We want a robot that vacuums and wet-wipes floors in one pass, for families in flats with hard floors and a few thin rugs. Our retail customers keep asking for one below the mapping models, and we have nothing there. Plan on 60,000 a year at an ex-works cost of about 45 euros. We're a household appliance maker with plastics, press, machining and paint shops, a toolroom, electronics and assembly lines. We also have the usual suppliers for castings, springs, turned parts, rubber, textiles, motors and cells.

It has to get under furniture with 90 mm of room and stay within 360 mm across, so it fits between chair legs. Keep it under 3 kg. Run it at 14.4 V like our other cordless cleaners, for two hours a charge at an average of 18 W, with 2,000 Pa at the fan when turned up. It should do at least 0.25 m/s, hold 0.4 litres of dust and 0.1 litres of water, cross 8 mm door strips and rug edges, touch furniture gently and not fall down stairs. Emptying, filling and washing must need no tools. It must pass IEC 60335 for vacuum cleaners.

It also has to charge on the dock we already make: 19 V, 0.6 A, with an infrared beacon. The dock has two sprung contacts, 68 mm apart, which meet the robot's underside 55 mm behind its front edge and work from 7 to 12 mm above the floor. Tell me plainly what you can't promise.

## Design

**1. What the floor demands**

I budget 2.5 kg, so the weight is 24.5 N. Three cases size the robot:
- **Steady driving.** I allow a quarter of the weight for rolling and mop drag: 6.1 N, or 3.1 N a wheel. With 65 mm wheels that is 3.1 × 0.0325 = 0.10 N·m each.
- **An 8 mm strip.** If the two wheels carry everything, each needs 12.3 N × 0.0325 m × sin 41° = 0.26 N·m for a moment.
- **Energy.** 18 W for two hours is 36 Wh.

**2. A round body without a turret**

Two driven wheels on the centre line let a round body turn on the spot beside a wall. A square front would reach corners better, but its corners strike when it turns. Side brushes do that job instead, reaching 22 mm beyond the outline at the front corners.

Steering uses a gyroscope, wheel encoders, the bumper and infrared. A laser turret of about 20 mm on the 75.3 mm lid would reach 95 mm, over the limit, and would strain the cost. The body comes out at 320 × 322 × 78 mm.

**3. Dust in the middle, water under the tail**

A tank that swaps places with the bin would save a piece, but then one pass couldn't do both jobs. So the bin sits between the wheels and lifts out under a lid. A flat tank hangs on magnets under the tail, with the fan above it.
- Dust room ahead of the filter: about 163 × 72 × 46 mm, less the suction duct and corners, leaves 0.49 litres.
- Water: 11,300 mm² × 14 mm, less fittings, gives 0.15 litres. The filler neck ends 9.5 mm above the tank's floor, so a tank filled level traps air and takes only about 0.10.

Water reaches the cloth through two 1.2 mm holes and felt wicks. There is no valve, which saves a drive but lets the cloth stay wet on the dock. That stays open: either a valve is added, or the buyer agrees that the tank comes off after each run.

**4. Battery two by two**

Four 18650 cells in series give 14.4 V × 2.6 Ah = 37.4 Wh. Laid flat in a row they would be 65 mm long, but only 52.5 mm lies between suction duct and caster socket. Stacked two by two they take 38 mm, and the main board lies over them.

**5. A mouth without a roller**

A driven roller lifts more from carpet, but adds a geared motor and collects hair. For mostly hard floors I use an 80 × 20 mm mouth with a soft TPE scraper. Behind it the duct narrows to 84 × 8 mm. An estimated 6 l/s then moves at 0.006 / 0.000672 = 8.9 m/s, which should carry grit up to the bin. A duct 20 mm high would give only 3.6 m/s.

The fan sits after the filter, so dust doesn't reach it. Foam seals 3 mm thick close the joints at the bin.

**6. Wheel drive: the gearbox is the arm**

A 12 V motor at 5,200 rpm drives four spur stages, 3 × 3 × 2.67 × 2.5 = 60:1. That gives 87 rpm and 0.295 m/s. Each drive is rated at 0.13 N·m and peaks at 0.3, against 0.10 and 0.26 needed. A worm would be simpler, but at about 40% efficiency instead of 80% it would halve the torque and miss the steady case.

On each side three acetal gears run on 2 mm steel pins. The axle turns in two sintered bronze bushes. The outer one carries 12.3 × 20.9 / 11.9 = 21.6 N from the wheel, or 0.45 MPa on its 8 × 6 mm bore.

With the caster on an 8 mm strip and the tail on its cloth, fixed wheels would hang about 4.6 mm clear. So each gear case swings as an arm and drops its wheel by up to 27.7 mm. A 13 N spring presses the wheel down with 13 × 29.7 / 53.6 = 7.2 N. The pivot lies below the axle, so the drive's push jacks the body up less. The motor lies on the pivot axis, so its cable twists rather than stretches.

**7. Bumps, edges and the caster**

The bumper moves 4 mm against two arms, starting at about 1.6 N at each tip. An arm trips its microswitch after about 2 mm. Three infrared sensors watch the floor, one at the front and one ahead of each wheel. The front one looks 18 to 30 mm ahead of the caster's contact, depending on how the caster has swung. None looks backward.

The caster fork has a ramp from 3 to 11 mm high that lifts the roller onto a strip. The caster pulls out by hand for removing hair.

**8. Materials and processes for 60,000 a year**

- **ABS, injection moulded:** shells, bin, tank, ducts and gear cases. Main walls are 2.5 mm and draft is generally at least 0.6°. The chassis opens only up and down, so its mould needs no slides.
- **Acetal, moulded:** gears, bumper arms and caster fork, which slide or flex.
- **Overmoulded:** TPE tyres on ABS hubs, and PP brush hubs on nylon tufts.
- **Metal:** headed caster stem, stamped brass charging plates, coiled springs.
- **Die-cut:** seals, flap, wicks and cloth.
- **Bought:** motors, fan, brush gearmotors, battery, switches, latch, bushes, pins and pleated filter.

One gear cover fits both sides, one bumper arm serves both sides turned over, and four equal sleeves guide tabs and arms.

**9. Assembly and service**

1. Build the wheel arms, caster, fan, bumper, bin and top as groups.
2. Fit charging plates, power switch, battery socket and floor sensors to the chassis, then caster and mouth.
3. Fit duct and fan, lay in the arms, screw down their housings and hook the springs.
4. Add brush drives, bumper and its arms, then the main board and its keyed plugs.
5. Put in the bin, close the top and drive six screws from below.
6. Fit battery, door, brushes and tank.

Bin, filter, tank and cloth come off by hand. Battery and side brushes need a screwdriver.

**10. Check against the brief**

- **90 mm furniture:** met, 78 mm.
- **360 mm across:** met, 322 mm, or 344 mm diagonally over a brush tip.
- **Under 3 kg:** not shown yet. 2.5 kg is a budget, and the pieces' weights have to be added up from the model.
- **14.4 V, two hours at 18 W:** voltage met, by four cells in series. Two hours aren't shown: a new pack's rating gives 37.4 / 18 = 2.08 h, but its usable energy down to cut-off has to be measured. There is little reserve for ageing; more takes cells above 2.6 Ah. Full suction draws about 27 W and lasts 1.4 h.
- **2,000 Pa at the fan:** met by its rating at 14.4 V. For an emptying pack below that voltage, the fan's pressure has to be worked out from its curve. Leakage is to be tested.
- **0.25 m/s:** met, 0.295 m/s.
- **0.4 litres of dust, 0.1 of water:** dust met, 0.49. Water met, 0.15, if the tank is tilted while filling; held level it takes barely 0.10.
- **Vacuum and wipe in one pass:** met by the layout, with the mouth ahead of the cloth and bin and tank aboard together. The wicks' flow is to be tested.
- **8 mm strips and rug edges:** to be tested. Torque suffices, but the worst case asks for a grip of tan 41° = 0.87, and the mouth's frame, 7.5 mm up, rubs over the strip. With the mop on, a flat plate 3 mm above the floor, 42 mm behind the axle, would catch on a narrow strip once the wheels are down again. The plate's front is therefore a ramp that falls from 8.4 to 3 mm over a length of 12 mm, at 24°, which costs about a seventh of the cloth. The springs keep 2 × 7.2 = 14.4 N on the wheels, so at most 24.5 − 14.4 = 10.1 N rest on the ramp. With an assumed friction of 0.3, or 17°, that takes a push of 10.1 × tan 41° = 8.8 N: 0.14 N·m a wheel, and a grip of 8.8 / 14.4 = 0.61. Whether the wheels do push the tail over, and the cloth's front edge stays on its hooks, has to be tested. If the robot sticks, it needs softer tyres and a mouth frame more than 8 mm up.
- **Gentle touch:** to be tested. The springs resist with about 3.2 N in all at first, and with more toward the end of travel.
- **Stairs:** to be tested going forward. Backing up is blind, and strong daylight can read as a drop. The controller therefore lets the robot back up only along the track it has just driven forward, or by 100 mm off the dock if it was put there by hand. That clears the contacts, 55 mm in, and keeps the wheels on floor that the tail, 159 mm long, has covered; turning clear of the dock from there is still to be tried.
- **No tools for emptying, filling and washing:** met.
- **Dock:** contacts met, at 68 and 55 mm and 9.1 mm high. Charging at 0.5 A and 16.8 V takes 8.4 of the dock's 11.4 W. Homing is to be tested.
- **IEC 60335:** to be tested. The pack has a protection board and thermistor, and the charger works without the controller.
- **45 euros at 60,000 a year:** not costed; prices, moulds and assembly time have to be added up before release. No turret, no roller, shared pieces and a chassis mould without slides serve it.

Other trade-offs: carpet pick-up is modest, and the mop must come off for rugs that shouldn't get wet; whether that suits homes with a few thin rugs, I still have to ask the buyer. There is no stop button or brake; the rocker underneath cuts the drives. A press on the power key on top has the controller halt them too. About 10 N on the edge of the open lid tips the robot over its nose. The lid may break, so before release its hinge must be changed to let it snap off under a smaller load, which isn't in the model yet; the robot's stability with the lid open belongs to the IEC 60335 tests.

The limit on backing up and the stop by key belong to the controller's software. Both keep people from harm, so I won't release the robot until they have been tried on it.

design.py (build123d, millimetres) builds the pieces and their assembly, and ends with product, the parts list, where each made piece names the folder of its shop programs. Part 1 of 4:

FILE: design.py
"""Round robot vacuum and mop, 320 x 78. The bumper looks toward +y; the right side is +x."""

from functools import cache
from math import acos, asin, atan, atan2, cos, degrees, hypot, pi, radians, sin, sqrt, tan

from build123d import *


# Mouldings and their screws
WALL, THIN = 2.5, 2  # main shells; small housings and ducts
DRAFT = 0.6  # least draft, degrees
SHUT = 4  # draft of edges along which a mould's halves shut on each other, degrees
CORNER, THIN_CORNER, ROOT = WALL / 2, THIN / 2, 0.6  # inside radii between main walls, between thin ones, and at the roots of ribs and bosses
BOSS, PILOT, CLEAR = 6.4, 2.3, 3.2  # for thread-forming screws 2.9
SMALL_BOSS, SMALL_PILOT, SMALL_CLEAR = 4.6, 1.7, 2.4  # for thread-forming screws 2.2
LEAD_IN = 0.3  # least chamfer on bores and shafts

# Outline and rim; widths on the rim count inward from the outline
BODY_R, BUMPER_R, HEIGHT = 159, 163, 78
CHEEK, CHEEK_SHIFT, CHEEK_END = 35, 17, 4  # the bumper's ends run in on a tighter arc, from this angle
SKIRT_FOOT, BUMPER_FOOT, SHOULDER_Z, RING_Z = 20, 17, 65, 72.4
SKIRT_LEAN, SKIRT_WALL, SHOULDER_IN = 2, 2.5, 6.5
GROOVE_OUT, GROOVE_IN, GROOVE_DEPTH = 8.5, 11.2, 1.3
DECK_EDGE = 15.4
GAP_X, GAP_Y, GAP = 142.6, 20.1, 6.3  # inner corner of the bumper's end, and the gap behind it
GAP_SWEEP, GAP_RAKE = 18, 9.5  # the gap's slant seen from above and from the side
LEDGE_R, LEDGE_Z = 150.5, 68.8
LEDGE_RAMP = 0.8

# Top
DECK_UNDER, DECK_Z, DECK_R, APRON_Z = 68, 71, 141.5, 59  # deck under lid and panel
LID_UNDER, LID_Z = 72.8, 75.3
SEAM_Y, SEAM, SEAM_LAND = 64.6, 0.7, 0.3
STEP_Y, STEP_R, STEP_SLOPE, STEP_RISE, STEP_END = 27.5, 112.5, 3, 0.8, 112  # the low crown on lid and panel
DISC_Y, DISC_R, DISC_BEVEL, DISC_GAP = 74.3, 59.3, 5, 0.4
RINGS, RING_FIRST, RING_PITCH, RING_CLOSING = 12, 20, 3.4, 0.044
RING_WIDTH, RING_DEPTH = 1.1, 0.45
KEY_R, KEY_SPLIT, KEY_Z, DISH_R = 12, 0.3, 77, 15.5
KEY_FLANGE_Z, KEY_PLAY, KEY_SWITCH_Y = 74.4, 0.3, 5.5
KEY_SWITCH, KEY_SWITCH_H, KEY_BUTTON, KEY_STROKE = (6, 3.45), 4.3, 3.5, 0.25  # tact switch PTS645 with a round button
KEY_BOARD_Z, KEY_BOARD, KEY_SCREW_X = 68.3, (46, 26), 19
DISC_SCREW_R, DISC_SCREW_Z = 42, 69.2
PANEL_SCREWS, PANEL_BOSS_Z = [(91, 73), (-91, 73), (110, 76), (-110, 76), (54, 123), (-54, 123)], 68
HINGE_X, HINGE_Y, HINGE_Z, HINGE_W, LID_OPEN = 73, 72, 69.4, 16, 100
NECK_R, NECK_T, KNUCKLE_R, HEEL_R, HINGE_PIN = 10, 4.5, 3.2, 19, (3, 26)
LATCH_Y, LATCH_Z, LATCH_BODY, STRIKER_Z = -121, 70.4, (10, 8, 12.5), 62.9  # push-push latch, sunk to leave the lid its stroke of 1.5
JAW_PIVOT, JAW_OPEN = (2.8, -10.2), 11  # in the latch, x and z from its flange
VENT_X, VENT_PITCH, VENTS, VENT_W, VENT_Z = 24, 5, 8, 3.2, (39, 56)

# Chassis
UNDER, FLOOR, RIM_Z, RIM_R, FLAT_R = 9.5, 12.5, 22, 156, 148
RIM_WALL_Z, RIB, RIB_Z = 35, 1.8, 21  # wall inside the rear skirt; floor ribs
TAIL_Y, TAIL_Z = -83.5, 24.5  # the floor steps up over the tank
WELL_X, WELL_FRONT, WELL_TOP, WELL_R = 84.2, 9.5, 67.9, 3
TOWERS, TOWER_D, TOWER_BORE, TOWER_Z = [(72, 114), (-72, 114), (133, -48), (-133, -48), (78, -116), (-78, -116)], 12, 8, 58
HOOD_X, HOOD_REAR, HOOD_FRONT, HOOD_Z, HOOD_LEAN = 42, -6, 49.5, 47, 20.5
RAMP_X, DUCT_RIDGE = 41.5, 49  # the mouth's ramp; where the duct's front and rear walls would meet
THROAT = 8  # between ramp and hood: 5 to 7 l/s pass at 7 to 10 m/s, which carries grit
INLET_X, INLET_Z = 37, (30, 40)
MOUTH_X, MOUTH_Y, MOUTH_SCREW, LIP_Y = 40, (26, 46), (49.5, 36), 23
LIP_L, LIP_HALF = 75.8, [(0.4, -8.5), (1.08, -2), (1.08, 0.2), (1.25, 0.2), (1.05, 1)]
BATTERY, BATTERY_Y, BAY_PLAY = (70, 38, 38), 75, 0.8
DOOR_SCREWS, DOOR_LAP = [(44, BATTERY_Y), (-58, BATTERY_Y)], 1.5
DOOR_NOTCH = (12, 2.4)  # on the edge of the door's recess: it takes the vestige of the door's gate, and a fingernail
PLUG_AT, PLUG_ROOM, PLUG_SOCKET, PLUG_L = (-45, BATTERY_Y, 32), (12, 36), (6.4, 10.6), 13.5  # the battery's socket, in the roof of a pocket for two fingers
BUZZER_AT = (55, 77)
ROCKER_AT, ROCKER_Z, ROCKER_CUT = (-67, 26), 15, (19.2, 13)
CONTACT_AT, CONTACT, CONTACT_T, CONTACT_TAB = (34, 108), (16, 12), 0.4, 4
CLIFF_R, CLIFF_ANGLE, CLIFF, CLIFF_EAR, CLIFF_Z, CLIFF_TOP = 142.3, 26, (16, 8), 12, 17, 18
PANE, PANE_STEP, CLIFF_WALL = (14, 6, 2), 1, 1.2  # the cliff sensors' window, and the wall between lamp and receiver
PANE_NOTCH = (1, 4)  # in both ends of a window's recess: it takes the vestige of the window's gate
BOARD_X, BOARD_Y, BOARD_Z, BOARD_T = 62, (48, 124), 56, 1.6
BOARD_ON_BAY, BOARD_ON_TOWER = (31, 62), (50, 99)
REAR_SOCKETS = {"left wheel": -51, "left drop": -38, "switch": -24, "battery": -12, "keys": 2, "fan": 20, "right drop": 38, "right wheel": 51}  # x
FRONT_SOCKETS = {"left bump": -52, "bumper": 0, "front cliff": 16, "dock": 30, "right bump": 52}  # x
SIDE_SOCKETS = {"brush": 89, "cliff": 106}  # y, on both sides
EYE_SOCKET, CLIFF_SOCKET, CLIFF_EYE_X = 98, -9, 3.65  # angle on the bumper board; x on a cliff board

# Wheel modules
TRACK, WHEEL_D, WHEEL_W, HUB_D, TREADS = 250, 65, 18, 52, 18
STAGES = [(0.5, 12, 36), (0.5, 12, 36), (0.6, 12, 32), (0.8, 12, 30)]  # module, pinion, wheel: 60 to 1
PRESSURE, SHIFT, BACKLASH = 20, 0.25, 0.05
GEAR_Z = [(3, 6, 10), (6.6, 9.6, 13.9), (10.4, 13.6, 19.4)]  # under the wheel, over it, over the pinion
OUTPUT_Z, PINION_Z, GEAR_PLAY = (14.3, 19.3), (2.4, 6.4), 0.2
CASE_X, CASE_R, CASE_SPLIT, CASE_W = 92, 15.4, 18.2, 22
CASE_SCREWS = [(11.3, 0), (-42.5, 11.6), (-42.5, -11.6)]
MOTOR_D, MOTOR_L, MOTOR_SCREW_Y, MOTOR_SHAFT = 24.4, 31, 8.5, 10.5  # 370 motor: two M3 at 17, boss 6.4, shaft 2
MOTOR_SEAT, MOTOR_THREAD = 2.3, 2.5  # under the screws' heads: M3 x 4 enter by 1.7, and stay clear of the winding
SLEEVE_D, TRUNNION_D, AXLE_D, AXLE_FLATS, STUB_D = 28.4, 8, 8, 6, 6
BUSH, STUB_BUSH = (11, 6), (9, 4)  # ISO 2795, outside and length
SHOULDER_AT, AXLE_END = 28.3, 35  # along the axle from the case's inner face
GEAR_PIN, GEAR_PIN_Z, PIN_ROOM = (2, 16), (1, 3.2, 6.5), 0.7  # the pins' feet; room for their length, which ISO 2338 gives to 0.5
SEAT = 2.8  # the straight part of the cover's seats for pins and bush
PIN_SLOT = 0.4  # the first two pins' seats in the cover are so much longer than wide, along the arm: the case alone sets the gears' centres
ARM_TILT, DROP = 7, 30
LUG_R, LUG_T, LUG_LEAN = 32, 3.4, 22  # the spring's lever, which leans forward at ride height
BAY_Y, BAY_OUT, ROOF_Z, ARCH_Z, ARCH_T = (-34.5, 39.5), 136, 48.7, 66.6, 1.3
HOUSING_SCREWS, HOUSING_TIES = [(84.8, 31), (112, -42.8), (122.5, 47.8)], [(6, 0), (0, 7), (0, -7)]
SPIGOT, SPIGOT_PLAY = 1.5, (0.22, 0.6, 0.22)  # the screw bosses enter the housing's ears; those beside the pivot locate it
SPRING_REAR, WHEEL_SPRING, SPRING_PEG, PEG_HEAD = -8, (6.5, 0.8), 4, (2, 1.8)
MICRO, MICRO_HOLES, MICRO_HOLE_BACK, MICRO_TAGS = (12.8, 6.5, 5.8), 6.5, 4.7, 5.08  # ultra-subminiature switch, of the long-travel kind
PLUNGER, MICRO_PRESS, MICRO_TRAVEL = 2.2, 1.4, 1.8  # it switches at 0.6, is pressed 1.4 by a dropped wheel and bottoms at 1.8

# Caster
CASTER_Y, SOCKET_D, SOCKET_Z, STEM_D, STEM_BOSS_Z, GUSSETS = 118, 32, 25, 4, 36, 8
FINGER, BEAD_Z, BEAD, STEM_TOP = (1.1, 2.5), 44.5, 0.3, 47  # two fingers click into the stem's groove; a pull of 15 to 25 N takes the caster out
STEM_GROOVE = (3.2, BEAD_Z - 1.2, BEAD_Z + 0.5)  # diameter, from, to
ROLLER_D, ROLLER_W, ROLLER_RIM, TRAIL, FORK_D, FORK_Z = 16, 12, 10, 6, 28, 18.5
CASTER_AXLE, CHEEK_T = (3, 18), 2.6
KEEL_Z = (3, 11)  # the fork's ramp lifts the roller onto a threshold of 10

# Side brushes
BRUSH_X, BRUSH_Y, BRUSH_TURN = 95, 86, -2.5
BRUSH_R, TUFT_W, TUFTS = 57.2, 4.4, 3
TUFT_D, TUFT_ROOT, ARM_R, TUFT_Z, TUFT_DROOP = 2.8, 9.5, 15, 17.2, 21.5
BRUSH_HUB_R, DISH_RIM, DISH_Z = 10, 26, 16.6  # the hub lies in a dish, and only the bristles reach below the belly
TUFT_BEND, TUFT_TIP = 41, 1.5  # where the floor bends it, and its height at the tip
DRIVE_Z, DRIVE_TURN, DRIVE_OFFSET, DRIVE_EAR_Z, DRIVE_H = 20, 160, 20, 27, (14, 19)  # last: its gearbox and its motor
DRIVE_EARS, SQUARE, SQUARE_Z = [(-16, 0), (14, 17.5), (14, -17.5)], 4.5, 13.6

# Bumper
BUMP, BUFFER_X, STRIP_Z, STRIP_IN, CHEEK_ROOM_Y = 4, 40, 22.4, 12, (-1, 64)
POST_IN, POST_ANGLES, EYE_Z = 10.1, (35, 70, 110, 145), 58
EYE_R, EYE_ANGLE = (146.7, 157), 57
EYES, EYE_SPREAD, BEACON_EYES = (64, 90, 116), 1.9, (75.5, 104.5)  # degrees: pairs of lamp and receiver, each so far from their middle; the dock's receivers
SHROUD_R, SHROUD_W, SHROUD_T, SHROUD_SILL = (151.2, 157.1), 4.4, 1.7, 49.5  # each looks out through a black channel of its own
REST_Y, REST_X = 16, (143, 151)  # the strip's ends ride on ribs here, so that a high push can't tip the bumper
WINDOW_X, WINDOW_Z = 95, (42, 57)
GUIDE_AT, GUIDE_D, GUIDE_L = (56, 126), 6, 2.5
LEVER_AT, LEVER_Z, LEVER_T, LEVER_TIP = (20, 128), 31.5, 2.3, 3
LEVER_DEPTH, LEVER_FLANGE = (-4.5, 3.5), (2, 1.5)  # behind and before its axis at the spring, which bows it less than 0.1
LEVER_SWITCH, LEVER_SPRING, BUMPER_SPRING = 23, 38, (5, 0.5, 17)

# Fan
FAN_AT, FAN_TURN, FAN_R, FAN_H, IMPELLER_D = (-22, -118), -40, 31, 16.5, 52
FAN_EAR_R, FAN_EAR_ANGLES, FAN_EYE = 39, (65, 215), 30
NOZZLE_X, NOZZLE_Y, EXHAUST_R = 35, (10, 31), 154.5
DUCT_Z, DUCT_PLATE_X, DUCT_SCREW, OUTLET_X = 35, 43, (33, -93), 35
SEAL_T, SEAL_GAP, SEAL_W, DUCT_SEAL_T, DUCT_GAP = 3, 2.1, 4.5, 2, 1.4  # soft polyurethane foam, squeezed by 30% at 12 kPa

# Bin
BIN_X, BIN_Y, BIN_TOP, BIN_WALL, COVER_T, BIN_LIFT = 84.1, (-81.8, 9), 61, 2.5, 2.2, 95
BIN_GATE, GATE_DIMPLE = (0, -40), (12, 0.8)  # the vestige of the bin's sprue lies in a dimple of the well's floor
FILTER_X, FILTER_DEPTH, HEPA_T, RUNNER = 43, 11.5, 9.5, (3, 0.3)
FILTER_GRID, FILTER_TAB, FILTER_KEY = 16, 14, (2.4, 1.8)  # pitch of its bars; reach of its pull tab; the rib that lets it in one way only
COVER_HINGE, COVER_OPEN, BIN_LUG_X, BIN_LUG_R, BIN_LUG_W, BIN_PIN = (-80.3, 67.8), 263.7, 77.3, 2.6, 6, (2, 10)
COVER_BEAD = (0.8, 1.8)  # from the bin's outside; only this bead sinks into the cover's seal
CATCH_Y, CATCH_W, CATCH_LEG, CATCH_WINDOW, CATCH_T, CATCH_Z, CATCH_OPEN, BARB = -6, 16, 4, 6, 1.5, 48, 5, 1.2
CATCH_X, CATCH_FOOT = 79.6, 40  # its inner face; its end flares out into a finger tab
NOSE_X, NOSE_Y, HOLD_X, HOLD_Y, HOLD_LAP, HOLD_OPEN = 4, 11.2, (-30, 5), (11.6, 13.8), 1.6, 4.5  # a sprung beam in the deck hooks over the bin's nose
HANDLE_X, HANDLE_AT, HANDLE_REACH, HANDLE_BAR = 48, (-37, 68.9), 38, (6.5, 4.6)

# Tank
TANK_Y, TANK_R, PLATE_Y, PLATE_Z, TANK_TOP = -87, 155.5, -42, (3, 6), 22
MAGNET_AT, MAGNET, WICK_AT, WICK, FILL_AT, FILL_D = (93, -106), (8, 3), (45, -106), (8, 2), (0, -132), 12
WICK_Z, PLUG_TAB = 2.8, 14
PLATE_RAMP = (12, 8.4, 9.2)  # length, and the lower and upper edge of its tip: the plate's front lifts the tail onto a door strip of 8
WELD_GAP, WELD_LIP, DIRECTOR = 0.2, (1.2, 1.5), 0.5  # the wall stands in a groove of the plate; height of its energy director, of 90 degrees
TONGUE = 2.2  # the wall's straight foot; the parting and the gate lie above it, clear of the groove
PEG_Z, PEG_TIP, TANK_LEAD = (25.5, 30), 3.5, 1.5  # coned pegs and flared wells find the tank's seat from 3 aside
CLOTH_T, PAD, PAD_T, PAD_AT = 3.5, (50, 16), 1, [(105, -65), (-105, -65), (0, -65), (0, -134)]  # the plate presses the cloth 0.5 onto the floor

# Sizes that follow from those above
ROOT_Z = FLOOR - 0.1  # ribs, bays and towers that run into the rim's fillet start just inside the floor
AXLE_Z = WHEEL_D / 2
CENTRES = [sum(m * (a + b) / 2 for m, a, b in STAGES[:k]) for k in range(len(STAGES) + 1)]
ARM = CENTRES[-1]
PIVOT_Y, PIVOT_Z = ARM * cos(radians(ARM_TILT)), AXLE_Z - ARM * sin(radians(ARM_TILT))
STUB_BUSH_Z = OUTPUT_Z[0] - GEAR_PLAY - STUB_BUSH[1]
WHEEL_X = TRACK / 2 - WHEEL_W / 2
BAY_IN, BAY_MID, BAY_NOSE = CASE_X - 0.4, CASE_X + CASE_W + 0.4, PIVOT_Y + CASE_R + 0.8
SPRING_X = CASE_X + CASE_SPLIT - LUG_T / 2
SPRING_ENDS, SPRING_Z = (SPRING_REAR, PIVOT_Y + LUG_R * sin(radians(LUG_LEAN))), PIVOT_Z + LUG_R * cos(radians(LUG_LEAN))
PEG_Y = SPRING_REAR + WHEEL_SPRING[0] / 2
BAY_Z = UNDER + THIN + BATTERY[2] + 0.3
FAN_Z = DUCT_Z + THIN + SEAL_GAP
DUCT_FOOT = TAIL_Z + DUCT_GAP
COVER_UNDER = BIN_TOP + SEAL_T + 0.1
COVER_Z = COVER_UNDER + COVER_T
COVER_PIN_X, HANDLE_PIN_X = BIN_LUG_X - BIN_LUG_W + 1.2, HANDLE_X - HANDLE_BAR[0] + 1.2
LIP_SECTION = LIP_HALF + [(-y, z) for y, z in LIP_HALF[::-1]]
SIDES = (1, -1)
ADD, CUT, KEEP = Mode.ADD, Mode.SUBTRACT, Mode.INTERSECT


def polar(r, angle, about=(0, 0)):
    return about[0] + r * cos(radians(angle)), about[1] + r * sin(radians(angle))


def pair(x, y):
    return [(x, y), (-x, y)]


def lean(height, angle=DRAFT):
    return height * tan(radians(angle))


def spots(place, points):
    """Points of a piece, seen in the robot's plan."""
    return [tuple((place * Location(p)).position)[:2] for p in points]


def hood_rear(z):
    """The y of the hood's sloping face in the bin well."""
    return HOOD_REAR + lean(z - FLOOR, HOOD_LEAN)


def skirt_inside(radius, foot, z):
    return radius - SKIRT_WALL - SKIRT_LEAN * (z - foot) / (SHOULDER_Z - foot)


def arm_place(side):
    """On the motor's axis at the gear case's inner face: x forward along the arm, z outward."""
    return Plane((side * CASE_X, PIVOT_Y, PIVOT_Z), x_dir=(0, *polar(1, -ARM_TILT)), z_dir=(side, 0, 0)).location


def dropped_lug(z):
    """The y of the lug's rear face when the wheel hangs right down."""
    back = DROP - LUG_LEAN
    return PIVOT_Y - lean(z - PIVOT_Z, back) - LUG_T / 2 / cos(radians(back))


def drive_place(side):
    return Location((side * BRUSH_X, BRUSH_Y, DRIVE_Z), 90 + side * (DRIVE_TURN - 90))


def brush_place(side):
    return Location((side * BRUSH_X, BRUSH_Y, 0), 90 + side * (BRUSH_TURN - 90))


FAN_PLACE = Location((*FAN_AT, FAN_Z), FAN_TURN)
FAN_EARS = [polar(FAN_EAR_R, a) for a in FAN_EAR_ANGLES]
CLIFF_PLACES = [Location((*polar(CLIFF_R, a), 0), turn) for a, turn in ((90, 0), (CLIFF_ANGLE, CLIFF_ANGLE - 90), (180 - CLIFF_ANGLE, 270 - CLIFF_ANGLE))]
CLIFF_SCREWS = [spots(place, [(CLIFF_EAR, 0)])[0] for place in CLIFF_PLACES]
POSTS = [polar(BUMPER_R - POST_IN, a) for a in POST_ANGLES]
DISC_SCREWS = [polar(DISC_SCREW_R, a) for a in (90, 210, 330)]
UNDER_DISC = [(x, y + DISC_Y) for x, y in DISC_SCREWS]
LEVER_L = sqrt((skirt_inside(BUMPER_R, BUMPER_FOOT, LEVER_Z + LEVER_T) - LEVER_TIP) ** 2 - LEVER_AT[1] ** 2) - LEVER_AT[0]
LEVER_BACK = LEVER_AT[1] + LEVER_DEPTH[0]
LEVER_MID = LEVER_Z + LEVER_T / 2
BUMP_SWITCH = (LEVER_AT[0] + LEVER_SWITCH, LEVER_BACK - 0.1 - PLUNGER, LEVER_MID - MICRO[2] / 2)
DROP_SWITCH = (CASE_X + MICRO[0] / 2, dropped_lug(ROOF_Z + WALL + MICRO[2] / 2) + MICRO_PRESS - PLUNGER, ROOF_Z + WALL)
SPRING_SEAT_Y = LEVER_BACK - BUMPER_SPRING[2]
# The bin's sloping face: x across, y up the slope, z out toward the hood
INLET_MID = sum(INLET_Z) / 2
INLET_FACE = Plane((0, hood_rear(INLET_MID), INLET_MID), x_dir=(-1, 0, 0), z_dir=(0, cos(radians(HOOD_LEAN)), -sin(radians(HOOD_LEAN)))).offset(-SEAL_GAP)
INLET_H = (INLET_Z[1] - INLET_Z[0]) / cos(radians(HOOD_LEAN))
OUTLET_MID = (TAIL_Z + DUCT_Z) / 2
OUTLET_FACE = Plane((0, BIN_Y[0] + lean(BIN_TOP - OUTLET_MID), OUTLET_MID), x_dir=(1, 0, 0), z_dir=(0, -cos(radians(DRAFT)), -sin(radians(DRAFT))))
FILTER_H = BIN_TOP - FLOOR - BIN_WALL - 0.5
FILTER_PLACE = OUTLET_FACE.offset(-BIN_WALL - SEAL_GAP - FILTER_DEPTH).location * Location((0, FLOOR + BIN_WALL + FILTER_H / 2 - OUTLET_MID))


# ---------------------------------------------------------------- sketches and features

def rect(x0, x1, y0, y1, r=0):
    with BuildSketch() as sketch, Locations(((x0 + x1) / 2, (y0 + y1) / 2)):
        RectangleRounded(abs(x1 - x0), abs(y1 - y0), r) if r else Rectangle(abs(x1 - x0), abs(y1 - y0))
    return sketch.sketch


def panel(w, h, r=0, at=(0, 0)):
    return rect(at[0] - w / 2, at[0] + w / 2, at[1] - h / 2, at[1] + h / 2, r)


def circles(d, *points):
    with BuildSketch() as sketch, Locations(*(points or [(0, 0)])):
        Circle(d / 2)
    return sketch.sketch


def polygon(*points, r=0):
    """r rounds all corners; a third number rounds its own corner."""
    with BuildSketch() as sketch:
        Polygon(*[p[:2] for p in points], align=None)
        for x, y, radius in (p for p in points if len(p) == 3):
            fillet(sketch.vertices().sort_by_distance((x, y, 0))[0], radius)
        if r:
            fillet(sketch.vertices(), r)
    return sketch.sketch


def slot(a, b, width):
    with BuildSketch() as sketch, Locations(((a[0] + b[0]) / 2, (a[1] + b[1]) / 2)):
        SlotCenterToCenter(hypot(b[0] - a[0], b[1] - a[1]), width, rotation=degrees(atan2(b[1] - a[1], b[0] - a[0])))
    return sketch.sketch


def segment(radius, y, r):
    """The part of a circle that lies behind y, with round corners."""
    with BuildSketch() as sketch:
        Circle(radius)
        add(rect(-radius, radius, -radius - 1, y), mode=KEEP)
        fillet(sketch.vertices().group_by(Axis.Y)[-1], r)
    return sketch.sketch


def at_height(shapes, z):
    """Those edges or faces that lie level at this height."""
    return shapes.filter_by(lambda s: all(abs(v.Z - z) < 1e-4 for v in s.vertices()))


def rounded(body, root, tip):
    """Rounds the top edges of a body that stands on z = 0, and blends its foot into the face under it."""
    with BuildPart() as part:
        add(body)
        if tip:
            fillet(part.edges().group_by(Axis.Z)[-1], tip)
        if root:
            extrude(circles(4 * BUMPER_R), -1)
            fillet(at_height(part.edges(), 0).sort_by(SortBy.LENGTH)[:-1], root)
            split(bisect_by=Plane.XY)
    return part.part


def pad(sketch, start, end, draft=DRAFT, mode=ADD, plane=Plane.XY, root=0, tip=0):
    """Extrudes a sketch from start to end along the plane's normal; it narrows toward end by the draft. root and tip are fillets at start and at end."""
    body = extrude(sketch, abs(end - start), dir=(0, 0, 1), taper=draft, mode=Mode.PRIVATE)
    body = rounded(body, root, tip) if root or tip else body
    add(plane.offset(start).location * (body if end > start else body.mirror(Plane.XY)), mode=mode)


def pocket(sketch, start, end, draft=DRAFT, plane=Plane.XY, tip=0):
    pad(sketch, start, end, draft, CUT, plane, tip=tip)


def holes(d, points, start, end, plane=Plane.XY):
    pocket(circles(d, *points), start, end, 0, plane)


def flat(sketch, thickness):
    with BuildPart() as part:
        extrude(sketch, thickness)
    return part.part


def turned(*points, mode=ADD):
    """Revolves a section of (radius, z) corners about z."""
    add(revolve(Plane.XZ * polygon(*points), Axis.Z, mode=Mode.PRIVATE), mode=mode)


def pilots(d, points, mouth, end):
    """Cored holes for thread-forming screws, with a lead-in."""
    way, cone = 1 if end > mouth else -1, 0.4
    with Locations(*points):
        turned((0, mouth), (d / 2 + cone, mouth), (d / 2, mouth + way * cone), (d / 2 - lean(abs(end - mouth)), end), (0, end), mode=CUT)


def bores(d, points, mouth, end, cone=LEAD_IN, plane=Plane.XY):
    """Straight holes for pins and shafts, with a lead-in."""
    way = 1 if end > mouth else -1
    with Locations(*[plane.location * Location(p) for p in points]):
        turned((0, mouth), (d / 2 + cone, mouth), (d / 2, mouth + way * cone), (d / 2, end), (0, end), mode=CUT)


def outline(inset):
    """The robot's plan, so far inside its outline."""
    with BuildSketch() as sketch:
        with BuildLine():
            nose = CenterArc((0, 0), BUMPER_R - inset, CHEEK, 180 - 2 * CHEEK)
            tail = CenterArc((0, 0), BODY_R - inset, 180 + CHEEK_END, 180 - 2 * CHEEK_END)
            TangentArc(nose @ 1, tail @ 0, tangent=nose % 1)
            TangentArc(nose @ 0, tail @ 1, tangent=-(nose % 0))
        make_face()
    return sketch.sketch


def rim_outside(r, foot, *rest):
    """Section under the skirt, shoulder and groove; it closes through the points in rest."""
    floor, side = RING_Z - GROOVE_DEPTH, 0.25
    with BuildSketch(Plane.XZ) as sketch:
        with BuildLine():
            wall = Line((r, foot), (r - SKIRT_LEAN, SHOULDER_Z))
            shoulder = TangentArc(wall @ 1, (r - SHOULDER_IN, RING_Z), tangent=wall % 1)
            Polyline(shoulder @ 1, (r - GROOVE_OUT, RING_Z), (r - GROOVE_OUT - side, floor), (r - GROOVE_IN + side, floor), (r - GROOVE_IN, RING_Z), *rest, wall @ 0)
        make_face()
    return sketch.sketch


def rim_inside(r, foot, *rest):
    """Section of the room behind the rim."""
    under = RING_Z - GROOVE_DEPTH - 1.9
    with BuildSketch(Plane.XZ) as sketch:
        with BuildLine():
            wall = Line((r - SKIRT_WALL, foot), (r - SKIRT_WALL - SKIRT_LEAN, SHOULDER_Z))
            shoulder = TangentArc(wall @ 1, (r - SHOULDER_IN, under), tangent=wall % 1)
            Polyline(shoulder @ 1, (r - GROOVE_IN - 0.6, under), (r - GROOVE_IN - 1.8, RING_Z - THIN), *rest, wall @ 0)
        make_face()
    return sketch.sketch


def round_the_front(section):
    """Sweeps section(radius) along the bumper's three arcs."""
    with BuildPart() as body:
        revolve(section(BUMPER_R).rotate(Axis.Z, CHEEK), Axis.Z, 180 - 2 * CHEEK)
        cheek = revolve(section(BUMPER_R - CHEEK_SHIFT).rotate(Axis.Z, -2 * CHEEK_END), Axis.Z, CHEEK + 2 * CHEEK_END, mode=Mode.PRIVATE)
        cheek = cheek.moved(Location(polar(CHEEK_SHIFT, CHEEK)))
        add([cheek, cheek.mirror(Plane.YZ)])
    return body.part


def gap_line(back, z):
    """Plan at height z of all that lies behind the bumper's ends, and so much further back."""
    wide = BUMPER_R + 10
    y = GAP_Y - back - lean(RING_Z - z, GAP_RAKE)
    side = y - lean(wide - GAP_X, GAP_SWEEP)
    return polygon((-wide, -wide), (wide, -wide), (wide, side), (0, y + lean(GAP_X, GAP_SWEEP)), (-wide, side))


def behind_gap(back, top):
    with BuildPart() as body:
        extrude(gap_line(back, 0), top / cos(radians(GAP_RAKE)), dir=(0, sin(radians(GAP_RAKE)), cos(radians(GAP_RAKE))))
    return body.part


def teeth(module, count, shift, first):
    """Involute spur teeth; the first one points to this many pitches from +x."""
    alpha, pitch = radians(PRESSURE), module * count / 2
    base, tip, root = pitch * cos(alpha), pitch + module * (1 + shift), pitch - module * (1.25 - shift)
    foot = max(base, root)

    def half(r):
        a = acos(min(base / r, 1))
        return degrees((pi / 2 + 2 * shift * tan(alpha) - BACKLASH / module) / count + tan(alpha) - alpha - tan(a) + a)

    flank, edges = (foot, (foot + tip) / 2, tip), []
    for k in range(count):
        at, step = (k + first) * 360 / count, 360 / count
        for way in SIDES:
            edges.append(Edge.make_three_point_arc(*(polar(r, at + way * half(r)) for r in flank)))
            if foot > root:
                edges.append(Edge.make_line(polar(root, at + way * half(foot)), polar(foot, at + way * half(foot))))
        edges.append(Edge.make_line(polar(tip, at - half(tip)), polar(tip, at + half(tip))))
        edges.append(Edge.make_line(polar(root, at + half(foot)), polar(root, at + step - half(foot))))
    with BuildSketch() as sketch:
        make_face(edges)
    return sketch.sketch


# ---------------------------------------------------------------- the skin

@cache
def shell_outside():
    edge = BODY_R - DECK_EDGE + 0.5
    with BuildPart() as body:
        revolve(rim_outside(BODY_R, SKIRT_FOOT, (edge, RING_Z), (edge - 0.1, DECK_Z), (0, DECK_Z), (0, SKIRT_FOOT)).rotate(Axis.Z, 90), Axis.Z)
    return body.part


@cache
def shell_room():
    edge = BODY_R - DECK_EDGE
    with BuildPart() as body:
        revolve(rim_inside(BODY_R, SKIRT_FOOT, (edge + 2, RING_Z - THIN), (edge + 1, DECK_UNDER), (0, DECK_UNDER), (0, SKIRT_FOOT)).rotate(Axis.Z, 90), Axis.Z)
    return body.part


@cache
def deck_recesses():
    """Wells for the panel's bosses and cradles for the hinge pins."""
    d, length = HINGE_PIN
    with BuildPart() as body:
        pad(circles(SMALL_BOSS + 0.8, *PANEL_SCREWS), DECK_Z, PANEL_BOSS_Z, 2)
        for side in SIDES:
            pad(slot((HINGE_Y, HINGE_Z), (HINGE_Y, DECK_Z + d), d + 0.1), side * HINGE_X - length / 2 - 0.3, side * HINGE_X + length / 2 + 0.3, 0, plane=Plane.YZ)
    return body.part


def hook_slope():
    """Corners (y, z) of the bin catch's hook, from its tip up the slope that the bin's nose rides down."""
    tip, under = NOSE_Y - HOLD_LAP, BIN_TOP + 0.1
    return [(tip, under), (tip, under + 1), (HOLD_Y[0] + 0.5, under + 5.5)]


def hook_flanks():
    """The room between the hook's two flanks, which close in downward."""
    with BuildPart() as body:
        pad(panel(2 * HOLD_X[1] - 0.4, 4 * WELL_FRONT), DECK_UNDER, BIN_TOP, SHUT)
    return body.part


def bin_catch():
    """A beam beside the bin's well; a thumb pushes it forward to let the bin go."""
    (root, end), (rear, front), slope = HOLD_X, HOLD_Y, hook_slope()
    foot = slope[0][1]
    with BuildPart() as body:
        pad(polygon(*slope, (slope[-1][0], foot)), -end, end, 0, plane=Plane.YZ)
        add(hook_flanks(), mode=KEEP)
        for z in (foot, DECK_Z - 0.3):
            pad(rect(root - 1, end, rear, front), DECK_UNDER, z)
        pad(rect(root - 3.5, root, rear - 0.6, front + 3.6), DECK_UNDER, foot)
    return body.part


def make_top_shell():
    with BuildPart() as keep:
        add(behind_gap(GAP, LEDGE_Z))
        pad(gap_line(GAP, LEDGE_Z), LEDGE_Z, HEIGHT, 1)
        pad(circles(2 * DECK_R), 0, HEIGHT, 0)
    with BuildSketch() as ledges:
        Circle(LEDGE_R)
        Circle(DECK_R - 1.5, mode=CUT)
        add(gap_line(0.2, LEDGE_Z - THIN), mode=KEEP)
        add(gap_line(GAP + 1.5, LEDGE_Z), mode=CUT)
    with BuildPart() as ramps:  # the bumper's ends run up onto the ledges
        pad(circles(2 * LEDGE_R + 2) - circles(2 * DECK_R) - gap_line(GAP - 2, LEDGE_Z), LEDGE_Z - LEDGE_RAMP, LEDGE_Z, 0)
        pocket(gap_line(0.2, LEDGE_Z - THIN), LEDGE_Z - LEDGE_RAMP, LEDGE_Z, 70)
    with BuildPart() as part:
        add(shell_outside())
        add(shell_room(), mode=CUT)
        add(keep.part, mode=KEEP)
        pad(ledges.sketch, LEDGE_Z - THIN, RING_Z - THIN + 0.3, 0)
        pocket(ledges.sketch - gap_line(GAP + 0.02, LEDGE_Z) - circles(2 * DECK_R), LEDGE_Z, DECK_Z, 0)
        add(ramps.part, mode=CUT)
        # Screw bosses, wells, hinge cradles and ribs under the deck
        pad(circles(BOSS + 0.3, *TOWERS), DECK_UNDER, TOWER_Z)
        pilots(PILOT, TOWERS, TOWER_Z, DECK_UNDER - 1)
        pad(circles(SMALL_BOSS + 4.6, *PANEL_SCREWS), DECK_UNDER, PANEL_BOSS_Z - THIN, 2)
        with Locations(*pair(HINGE_X, HINGE_Y)):
            pad(panel(HINGE_PIN[1] + 4, HINGE_PIN[0] + 4, 1), DECK_UNDER, HINGE_Z - HINGE_PIN[0] / 2 - THIN, 2)
        for y, half in ((WELL_FRONT + 9, WELL_X + 26), (BAY_Y[0] - 22, BODY_R - 28), (TAIL_Y - 7, WELL_X + 24)):
            pad(panel(2 * half, 1.6, at=(0, y)), DECK_UNDER, DECK_UNDER - 5, 1)
        with Locations(*pair(WELL_X + 18, -20), *pair(48, -112)):
            pad(panel(1.6, 42), DECK_UNDER, DECK_UNDER - 5, 1)
        with Locations(*[p for way in SIDES for p in pair(HINGE_X + way * (HINGE_W / 2 + 1.6), HINGE_Y - 2)]):  # these carry the open lid
            pad(panel(RIB, 54), DECK_UNDER, DECK_UNDER - 4.5, 1)
        with Locations(*pair(DROP_SWITCH[0], DROP_SWITCH[1] - MICRO[1] / 2)):  # these keep the drop switches on their pegs
            pad(panel(MICRO[0] - 4, RIB), DECK_UNDER, DROP_SWITCH[2] + MICRO[2] + 0.2, 1)
        pocket(rect(-WELL_X - 5, WELL_X + 5, TAIL_Y, WELL_FRONT), DECK_UNDER - 6, DECK_UNDER, 1)
        with BuildSketch() as apron:  # wall behind the bumper
            Circle(DECK_R - 0.05)
            Circle(DECK_R - 2.2, mode=CUT)
            add(rect(-DECK_R, DECK_R, BAY_Y[1] + 8, DECK_R), mode=KEEP)
            add(rect(-30, -8, 0, DECK_R), mode=CUT)
        pad(apron.sketch, DECK_UNDER, APRON_Z, 1)
        add(deck_recesses(), mode=CUT)
        # Openings for bin, hinges, key board, latch and screws
        flare = lean(DECK_Z - FLOOR) + 0.1
        pocket(rect(-WELL_X - flare, WELL_X + flare, TAIL_Y - flare, WELL_FRONT + flare, WELL_R), DECK_Z, DECK_UNDER, 2)
        pocket(rect(HOLD_X[0], HOLD_X[1] + 1.5, WELL_FRONT, HOLD_Y[1] + 3.1), DECK_Z, DECK_UNDER, 2)
        add(bin_catch())
        with Locations(*pair(HINGE_X, HINGE_Y)):
            pocket(rect(-HINGE_W / 2 - 0.5, HINGE_W / 2 + 0.5, -NECK_R - NECK_T - 0.8, NECK_R - 1), DECK_Z, HINGE_Z - 5, 0)
        pocket(panel(KEY_BOARD[0] + 2, KEY_BOARD[1] + 2, 2, (0, DISC_Y)), DECK_Z, DECK_UNDER, 2)
        pocket(panel(LATCH_BODY[0] + 0.2, LATCH_BODY[1] + 0.2, at=(0, LATCH_Y)), DECK_Z, DECK_UNDER, 0)
        pocket(panel(LATCH_BODY[0] + 2.6, LATCH_BODY[1] + 2.6, 0.5, (0, LATCH_Y)), DECK_Z, LATCH_Z, 0)
        holes(SMALL_CLEAR, PANEL_SCREWS + UNDER_DISC, DECK_Z, PANEL_BOSS_Z - THIN)
        holes(5, UNDER_DISC, DECK_UNDER, DISC_SCREW_Z)
        # Exhaust slots at the right, cooling slots at the left
        with BuildSketch() as slots, Locations(*[p for k in range(VENTS) for p in pair(VENT_X + k * VENT_PITCH, sum(VENT_Z) / 2)]):
            SlotOverall(VENT_Z[1] - VENT_Z[0], VENT_W, rotation=90)
        pocket(slots.sketch, BODY_R, DECK_R - 2, 0, Plane.XZ)
    return part.part


@cache
def bumper_room():
    return round_the_front(lambda r: rim_inside(r, BUMPER_FOOT, (r - 2 * DECK_EDGE, RING_Z - THIN), (r - 2 * DECK_EDGE - 3, BUMPER_FOOT)))


def make_bumper():
    tuck = DECK_EDGE + 0.9  # the flange slides under lid and panel
    with BuildPart() as part:
        add(round_the_front(lambda r: rim_outside(r, BUMPER_FOOT, (r - tuck, RING_Z), (r - tuck - 0.1, RING_Z - THIN), (r - tuck - 0.1, BUMPER_FOOT))))
        add(bumper_room(), mode=CUT)
        add(behind_gap(0, HEIGHT), mode=CUT)
        # Bosses for the strip; the middle two also clamp the sensor board
        for points, foot in ((POSTS[::3], EYE_Z), (POSTS[1:3], EYE_Z + BOARD_T)):
            pad(circles(BOSS, *points), RING_Z - GROOVE_DEPTH - 0.4, foot)
            pilots(PILOT, points, foot, DECK_UNDER)
        add(window_opening(), mode=CUT)
    return part.part


def bumper_layer(out, thick):
    """A layer of the bumper's wall, from so far outside its inner face, inward."""
    low, high = WINDOW_Z[0] - 5, WINDOW_Z[1] + 5
    a, b = (skirt_inside(BUMPER_R, BUMPER_FOOT, z) + out for z in (low, high))
    with BuildPart() as body:
        revolve(Plane.XZ * polygon((a - thick, low), (a, low), (b, high), (b - thick, high)), Axis.Z, 180)
    return body.part


def window_opening(grow=0, out=SKIRT_WALL + 1, thick=SKIRT_WALL + 1.5, draft=0):
    ends = sqrt((BUMPER_R - 8) ** 2 - (WINDOW_X + grow) ** 2)
    with BuildPart() as body:
        pad(rect(-WINDOW_X - grow, WINDOW_X + grow, WINDOW_Z[0] - grow, WINDOW_Z[1] + grow, 4 + grow), -ends, -BUMPER_R - 5, draft, plane=Plane.XZ)
        add(bumper_layer(out, thick), mode=KEEP)
    return body.part


def make_bumper_window():
    """Infrared-clear pane, flush outside; the strip's posts keep its flange against the wall."""
    with BuildPart() as part:
        add(window_opening(0, SKIRT_WALL, SKIRT_WALL + 0.5, DRAFT))
        add(window_opening(2, 0, 1.5))
    return part.part


def lid_necks():
    """Goose necks that reach under the panel to the hinge pins."""
    deck, outer, root = DECK_UNDER - HINGE_Z, NECK_R + NECK_T, LID_UNDER - HINGE_Z
    side_view = Plane.YZ.shift_origin((0, HINGE_Y, HINGE_Z))
    # The spoke as it lies when the lid is open: its heel stops under the deck
    spoke = polygon((0, 3), (-NECK_R, deck), (-HEEL_R, deck), (-HEEL_R, deck - 3), (1 - outer, deck - NECK_T), (0, -3))
    with BuildSketch() as neck:
        Circle(outer)
        Circle(NECK_R, mode=CUT)
        add(polygon((0, 0), *[polar(3 * outer, a) for a in (150, 220, 197 + LID_OPEN)]), mode=KEEP)
        add(rect(-outer, outer, root + 0.5, outer), mode=CUT)
        add(spoke.rotate(Axis.Z, LID_OPEN))
        Circle(KNUCKLE_R)
    with BuildPart() as body:
        pad(neck.sketch, HINGE_X - HINGE_W / 2, HINGE_X + HINGE_W / 2, 0, plane=side_view)
        pad(polygon((-NECK_R, root), (-NECK_R - 1, root - 1.3), (-22, root - 1.3), (-62, root)), HINGE_X - 10, HINGE_X + 15, 0, plane=side_view)  # it spreads the load into the lid
        bores(HINGE_PIN[0] - 0.03, [(0, 0)], HINGE_X + HINGE_W / 2, HINGE_X - HINGE_W, plane=side_view)
        mirror(about=Plane.YZ)
    return body.part


def crown():
    """It is highest at the rear, crosses the seam, and dies out beside the disc."""
    tilt = degrees(atan(STEP_RISE / (STEP_R - STEP_Y + STEP_END)))
    with BuildPart() as body, Locations(Location((0, STEP_END, LID_Z), (-tilt, 0, 0)) * Location((0, STEP_Y - STEP_END))):
        turned((0, -1.2), (STEP_R + 1.5, -1.2), (STEP_R - STEP_SLOPE, 0), (0, 0))
    return body.part


def make_lid():
    front = SEAM_Y - SEAM / 2
    with BuildPart() as part:
        pad(outline(DECK_EDGE), LID_UNDER, LID_Z, 1)
        fillet(part.edges().group_by(Axis.Z)[-1], 0.5)
        add(crown())
        # The seam's edge is relieved underneath, to swing clear of the panel
        pocket(polygon((front, HEIGHT), (front, LID_Z - SEAM_LAND), (front - 1.7, LID_UNDER), (front - 1.7, DECK_Z), (BUMPER_R, DECK_Z), (BUMPER_R, HEIGHT)), -BUMPER_R, BUMPER_R, 0, Plane.YZ)
        holes(2 * (DISC_R + DISC_GAP), [(0, DISC_Y)], DECK_Z, HEIGHT)
        add(lid_necks())
        # Ribs and the latch's striker
        with Locations(*pair(WELL_X + 5, -20), *pair(WELL_X + 17, -15), *pair(WELL_X + 29, -10), *pair(WELL_X + 41, 0)):
            pad(panel(1.4, 110), LID_UNDER, LID_UNDER - 0.5, 3)
        pad(polygon((-1, LID_UNDER), (-1, STRIKER_Z), (0.6, STRIKER_Z), (2, STRIKER_Z + 2), (2, STRIKER_Z + 2.6), (1, STRIKER_Z + 2.6), (1, LID_UNDER)), -LATCH_Y - 1.5, -LATCH_Y + 1.5, 0, plane=Plane.XZ)
    return part.part


def make_front_panel():
    with BuildPart() as part:
        pad(outline(DECK_EDGE), LID_UNDER, LID_Z, 1)
        fillet(part.edges().group_by(Axis.Z)[-1], 0.5)
        add(crown())
        pocket(rect(-BUMPER_R, BUMPER_R, -BUMPER_R, SEAM_Y + SEAM / 2), DECK_Z, HEIGHT, 0)
        holes(2 * (DISC_R + DISC_GAP), [(0, DISC_Y)], DECK_Z, HEIGHT)
        # Screw bosses, pads that shut the hinge pins in, and a rib that stands on the deck
        pad(circles(SMALL_BOSS + 0.2, *PANEL_SCREWS), LID_UNDER, PANEL_BOSS_Z, 1)
        pilots(SMALL_PILOT, PANEL_SCREWS, PANEL_BOSS_Z, LID_UNDER + 0.6)
        with Locations(*[p for way in SIDES for p in pair(HINGE_X + way * (HINGE_W / 2 + 3), HINGE_Y + 1)]):
            pad(panel(1.6, 9), LID_UNDER, DECK_Z, 2)
        with BuildSketch() as rib:
            Circle(DECK_R - 0.6)
            Circle(DECK_R - 2, mode=CUT)
            add(rect(-DECK_R, DECK_R, SEAM_Y + 3, DECK_R), mode=KEEP)
        pad(rib.sketch, LID_UNDER, DECK_Z, 0)
    return part.part

def make_disc():
    bore, ceiling = KEY_R + 0.25, HEIGHT - WALL
    with BuildPart() as part:
        turned((DISC_R + 0.05, DECK_Z), (DISC_R, LID_Z), (DISC_R - DISC_BEVEL, HEIGHT), (DISH_R, HEIGHT), (bore, KEY_Z - 0.4), (bore, KEY_FLANGE_Z), (bore + THIN, KEY_FLANGE_Z),
               (bore + THIN + 1, ceiling), (DISC_R - DISC_BEVEL - 0.6, ceiling), (DISC_R - THIN, LID_Z - 1.3), (DISC_R - THIN + 0.1, DECK_Z))
        # Ring grooves, closer toward the edge
        with BuildSketch(Plane.XZ):
            for k in range(RINGS):
                r = RING_FIRST + k * RING_PITCH - k * k * RING_CLOSING
                Polygon((r - RING_WIDTH / 2, HEIGHT), (r - 0.15, HEIGHT - RING_DEPTH), (r + 0.15, HEIGHT - RING_DEPTH), (r + RING_WIDTH / 2, HEIGHT), align=None)
        revolve(axis=Axis.Z, mode=CUT)
        # Bosses to the deck and for the key board, and two ribs that keep the keys from turning
        for points, foot in ((DISC_SCREWS, DECK_Z), (pair(KEY_SCREW_X, 0), KEY_BOARD_Z + BOARD_T)):
            pad(circles(SMALL_BOSS + 0.2, *points), ceiling, foot, 1)
            pilots(SMALL_PILOT, points, foot, ceiling + 0.9)
        with Locations(*pair(bore + 1.2, 0)):
            pad(panel(1.6, 1.2), KEY_FLANGE_Z, KEY_FLANGE_Z - 1.8, 1)
    return part.part


def make_key():
    top, foot, button = KEY_Z - KEY_FLANGE_Z, -KEY_PLAY - 1.2, KEY_BOARD_Z + BOARD_T + KEY_SWITCH_H - KEY_FLANGE_Z
    with BuildPart() as part:
        pad(segment(KEY_R, -KEY_SPLIT / 2, 0.4), foot, top, 1)
        fillet(part.edges().group_by(Axis.Z)[-1], 0.25)
        # Flange, coring, and the post that stands on the switch's button
        pad(segment(KEY_R + 1.4, -0.8, 0.4), foot, -KEY_PLAY, 0)
        pocket(segment(KEY_R - 1.3, -1.4, 0.5), foot, top - 1.4, 1)
        pad(circles(KEY_BUTTON - 0.4, (0, -KEY_SWITCH_Y)), top - 1.4, button, 1)
    return part.part


def tuft_plane(r):
    """Square to the tuft's drooping axis, at this distance from the brush's axis."""
    return Plane((r, 0, TUFT_Z - lean(r, TUFT_DROOP)), x_dir=(0, 1, 0), z_dir=(cos(radians(TUFT_DROOP)), 0, -sin(radians(TUFT_DROOP))))


def make_tuft():
    """A bundle of nylon bristles; the floor bends its end up, and spreads it flat."""
    with BuildPart() as part:
        tip = Plane.YZ.offset(BRUSH_R).shift_origin((BRUSH_R, 0, TUFT_TIP / 2))
        for plane, wide, high in ((tuft_plane(ARM_R + 1), TUFT_D + 0.3, TUFT_D + 0.1), (tuft_plane(TUFT_BEND), TUFT_W, 1.9), (tip, TUFT_W, TUFT_TIP)):
            with BuildSketch(plane):
                Ellipse(wide / 2, high / 2)
        loft(ruled=True)
        pad(circles(TUFT_D), 0, ARM_R + 2 - TUFT_ROOT, 0, plane=tuft_plane(TUFT_ROOT))
    return part.part


def make_brush_hub():
    """Domed hub with three short arms, moulded over the tufts."""
    top, r, foot, seat = DRIVE_Z - 1.2, BRUSH_HUB_R, UNDER + 0.2, SQUARE_Z - 1.7
    edge, start = TUFT_Z - lean(r, TUFT_DROOP), TUFT_ROOT - 1
    along = lambda at: (at - start) / cos(radians(TUFT_DROOP))
    with BuildPart() as part:
        turned((3, foot), (r - 3.4, foot), (r - 1.2, foot + 1.2), (r, edge), (r - 0.2, top), (r - 2.2, top), (r - 2.4, seat + 0.5), (4.6, seat + 0.5), (4.4, top), (0, top), (0, seat), (2.9, seat))
        with Locations(*[Rot(0, 0, k * 360 / TUFTS) * tuft_plane(start).location for k in range(TUFTS)]):
            turned((0, 0), (2.5, 0), (2.3, along(ARM_R) - 2), (TUFT_D / 2 + 0.3, along(ARM_R)), (0, along(ARM_R)))
            turned((0, along(TUFT_ROOT)), (TUFT_D / 2, along(TUFT_ROOT)), (TUFT_D / 2, along(ARM_R)), (0, along(ARM_R)), mode=CUT)
        pocket(panel(SQUARE + 0.2, SQUARE + 0.2), top, SQUARE_Z)
        pocket(panel(SQUARE + 0.8, SQUARE + 0.8), top, top - LEAD_IN - 0.1, 45)
        holes(2.7, [(0, 0)], seat, SQUARE_Z)
    return part.part


# ---------------------------------------------------------------- chassis and its fittings

def wheel_bay(grow):
    """Plan of the right wheel's bay, with the gear case's nose."""
    (rear, front), g = BAY_Y, grow
    return polygon((BAY_IN - g, rear - g), (BAY_OUT + g, rear - g), (BAY_OUT + g, front + g), (BAY_MID + g, front + g), (BAY_MID + g, BAY_NOSE + g), (BAY_IN - g, BAY_NOSE + g), r=1 + g / 2)


def trunnion_bores():
    """Half in the chassis and half in the housing, and eased at the split, so that no edge bears on the journals."""
    side_view = Plane.YZ.shift_origin((0, PIVOT_Y, PIVOT_Z))
    with BuildPart() as body:
        for d, start, end in ((SLEEVE_D, BAY_IN - 5.2, BAY_IN + 1), (TRUNNION_D, BAY_MID - 1, BAY_MID + 4)):
            r = d / 2 + 0.1
            pad(circles(2 * r) + polygon((r + 0.4, 0), (0, r - 0.4), (-r - 0.4, 0), (0, 0.4 - r)), start, end, 0, plane=side_view)
    return body.part


def switch_holes(front):
    """The two mounting holes of a microswitch whose plunger leaves this point toward +y."""
    return [(front[0] + way * MICRO_HOLES / 2, front[1] - MICRO_HOLE_BACK) for way in SIDES]


def plug_room(grow):
    """Plan of the pocket beside the battery, in which its plug is reached from below."""
    return rect(PLUG_AT[0] - PLUG_ROOM[0] / 2 - grow, 0, BATTERY_Y - PLUG_ROOM[1] / 2 - grow, BATTERY_Y + PLUG_ROOM[1] / 2 + grow, 2 + grow / 2)


def door_plan(grow):
    with BuildSketch() as sketch:
        add(panel(BATTERY[0] + 2 * (BAY_PLAY + DOOR_LAP + grow), BATTERY[1] + 2 * (BAY_PLAY + DOOR_LAP + grow), 2, (0, BATTERY_Y)))
        add(plug_room(DOOR_LAP + grow))
        add(slot(*DOOR_SCREWS, 10 + 2 * grow))
    return sketch.sketch


def mouth_ramp():
    """Corners (y, z) of the ramp from the mouth up to the bin's inlet."""
    wall = lambda z: hood_rear(z) + WALL / cos(radians(HOOD_LEAN)) + 0.3
    sill, back = INLET_Z[0] - 0.2, LIP_Y - 3.5
    return [(MOUTH_Y[0], UNDER), (MOUTH_Y[0], UNDER + 1), (wall(sill), sill), (wall(sill - 2), sill - 2), (back - lean(3.8, SHUT), UNDER + 3.8), (back, UNDER)]


def hood(grow, foot):
    """The suction duct's room with its round corners, or with grow its outside. Its roof funnels in over the mouth, and then runs parallel to the ramp."""
    top, back = HOOD_Z - WALL + grow, (WALL - grow) / cos(radians(HOOD_LEAN))
    _, toe, sill, *_ = mouth_ramp()
    slope = degrees(atan2(sill[1] - toe[1], toe[0] - sill[0]))
    knee, wall = polar(THROAT + grow, 90 - slope, toe), WELL_FRONT + 1 + grow / 2
    bend = (wall, knee[1] + lean(knee[0] - wall, slope))
    roof = [knee, bend, (wall, top), (hood_rear(top) + back, top)] if grow else [(*knee, WALL), (*bend, WALL), (hood_rear(DUCT_RIDGE) + back, DUCT_RIDGE, CORNER + 0.1)]
    with BuildPart() as body:
        pad(polygon((hood_rear(foot) + back, foot), (HOOD_FRONT, foot), *roof), -BODY_R, BODY_R, 0, plane=Plane.YZ)
        pad(panel(2 * (HOOD_X + grow), BODY_R), foot, HEIGHT, mode=KEEP)
        if not grow:
            fillet(body.edges().filter_by(lambda e: abs(e.center().X) > INLET_X and e.center().Z > foot + 1), CORNER)
    return body.part


def dish_roof(r):
    """Height of a brush's dish, so far from its axis."""
    return UNDER + (DISH_Z - UNDER) * (DISH_RIM - r) / (DISH_RIM - BRUSH_HUB_R - 1.2)


@cache
def chassis_outside():
    with BuildPart() as body:
        turned((0, UNDER), (FLAT_R, UNDER), (RIM_R - 0.1, UNDER + RIM_R - FLAT_R), (RIM_R, RIM_Z), (0, RIM_Z))
    return body.part


@cache
def chassis_rooms():
    """All that opens downward: tank recess, suction duct, battery bay, caster socket, brush dishes, screw wells, switch pocket, sound pipe."""
    with BuildPart() as body:
        pad(rect(-BUMPER_R, BUMPER_R, -BUMPER_R, TANK_Y + 0.5), UNDER, RIM_Z, tip=CORNER)
        pad(rect(-BUMPER_R, BUMPER_R, -BUMPER_R, TANK_Y + 0.5 + TANK_LEAD), UNDER, UNDER + TANK_LEAD + 0.2, 45)
        add(hood(0, UNDER))
        pad(panel(BATTERY[0] + 2 * BAY_PLAY, BATTERY[1] + 2 * BAY_PLAY, 2, (0, BATTERY_Y)), UNDER, BAY_Z, tip=CORNER)
        pad(plug_room(0), UNDER, PLUG_AT[2], tip=CORNER)
        pad(door_plan(0), UNDER, UNDER + THIN, 0)
        pad(panel(*DOOR_NOTCH, 1, (0, BATTERY_Y + BATTERY[1] / 2 + BAY_PLAY + DOOR_LAP)), UNDER, UNDER + THIN, 0)
        pad(circles(10, *DOOR_SCREWS), UNDER + THIN, UNDER + 4.5, 2)
        pad(circles(9, *pair(*MOUTH_SCREW)), UNDER, UNDER + THIN, 2)
        pad(circles(7, BUZZER_AT), UNDER, BOARD_Z - 10)
        pad(circles(SOCKET_D, (0, CASTER_Y)), UNDER, SOCKET_Z, 1, tip=CORNER)
        pad(circles(TOWER_BORE, *TOWERS[:4]), UNDER, TOWER_Z - WALL, 1)
        pad(circles(TOWER_BORE, *TOWERS[4:]), RIM_Z, TOWER_Z - WALL, 1)
        pad(circles(TOWER_BORE + 2 * TANK_LEAD, *TOWERS[4:]), RIM_Z, RIM_Z + TANK_LEAD + 0.2, 45)
        with Locations(*pair(BRUSH_X, BRUSH_Y)):
            turned((0, UNDER), (DISH_RIM, UNDER), (BRUSH_HUB_R + 1.2, DISH_Z), (0, DISH_Z))
        pad(circles(TOWER_BORE - 1, *pair(*BOARD_ON_TOWER)), UNDER, BOARD_Z - 9.5, 1)
        pad(panel(23.4, 17.4, 1, ROCKER_AT), UNDER, ROCKER_Z, 2)
        for side in SIDES:  # corings against sinks
            pad(rect(side * (WELL_X + WALL + 0.3), side * (BAY_IN + 3), BAY_Y[0] + 1.5, WELL_FRONT - 0.5, 2.5), UNDER, PIVOT_Z - WALL, SHUT, tip=CORNER)
            pad(circles(3.6, *[(side * x, y) for x, y in HOUSING_SCREWS]), UNDER, PIVOT_Z - 9.5, 1)
        pad(circles(3.6, *pair(*LEVER_AT)), UNDER, LEVER_Z - 11, 1)
        pad(circles(MAGNET[0] + 0.2, *pair(*MAGNET_AT)), RIM_Z, RIM_Z + MAGNET[1], 0)
    return body.part
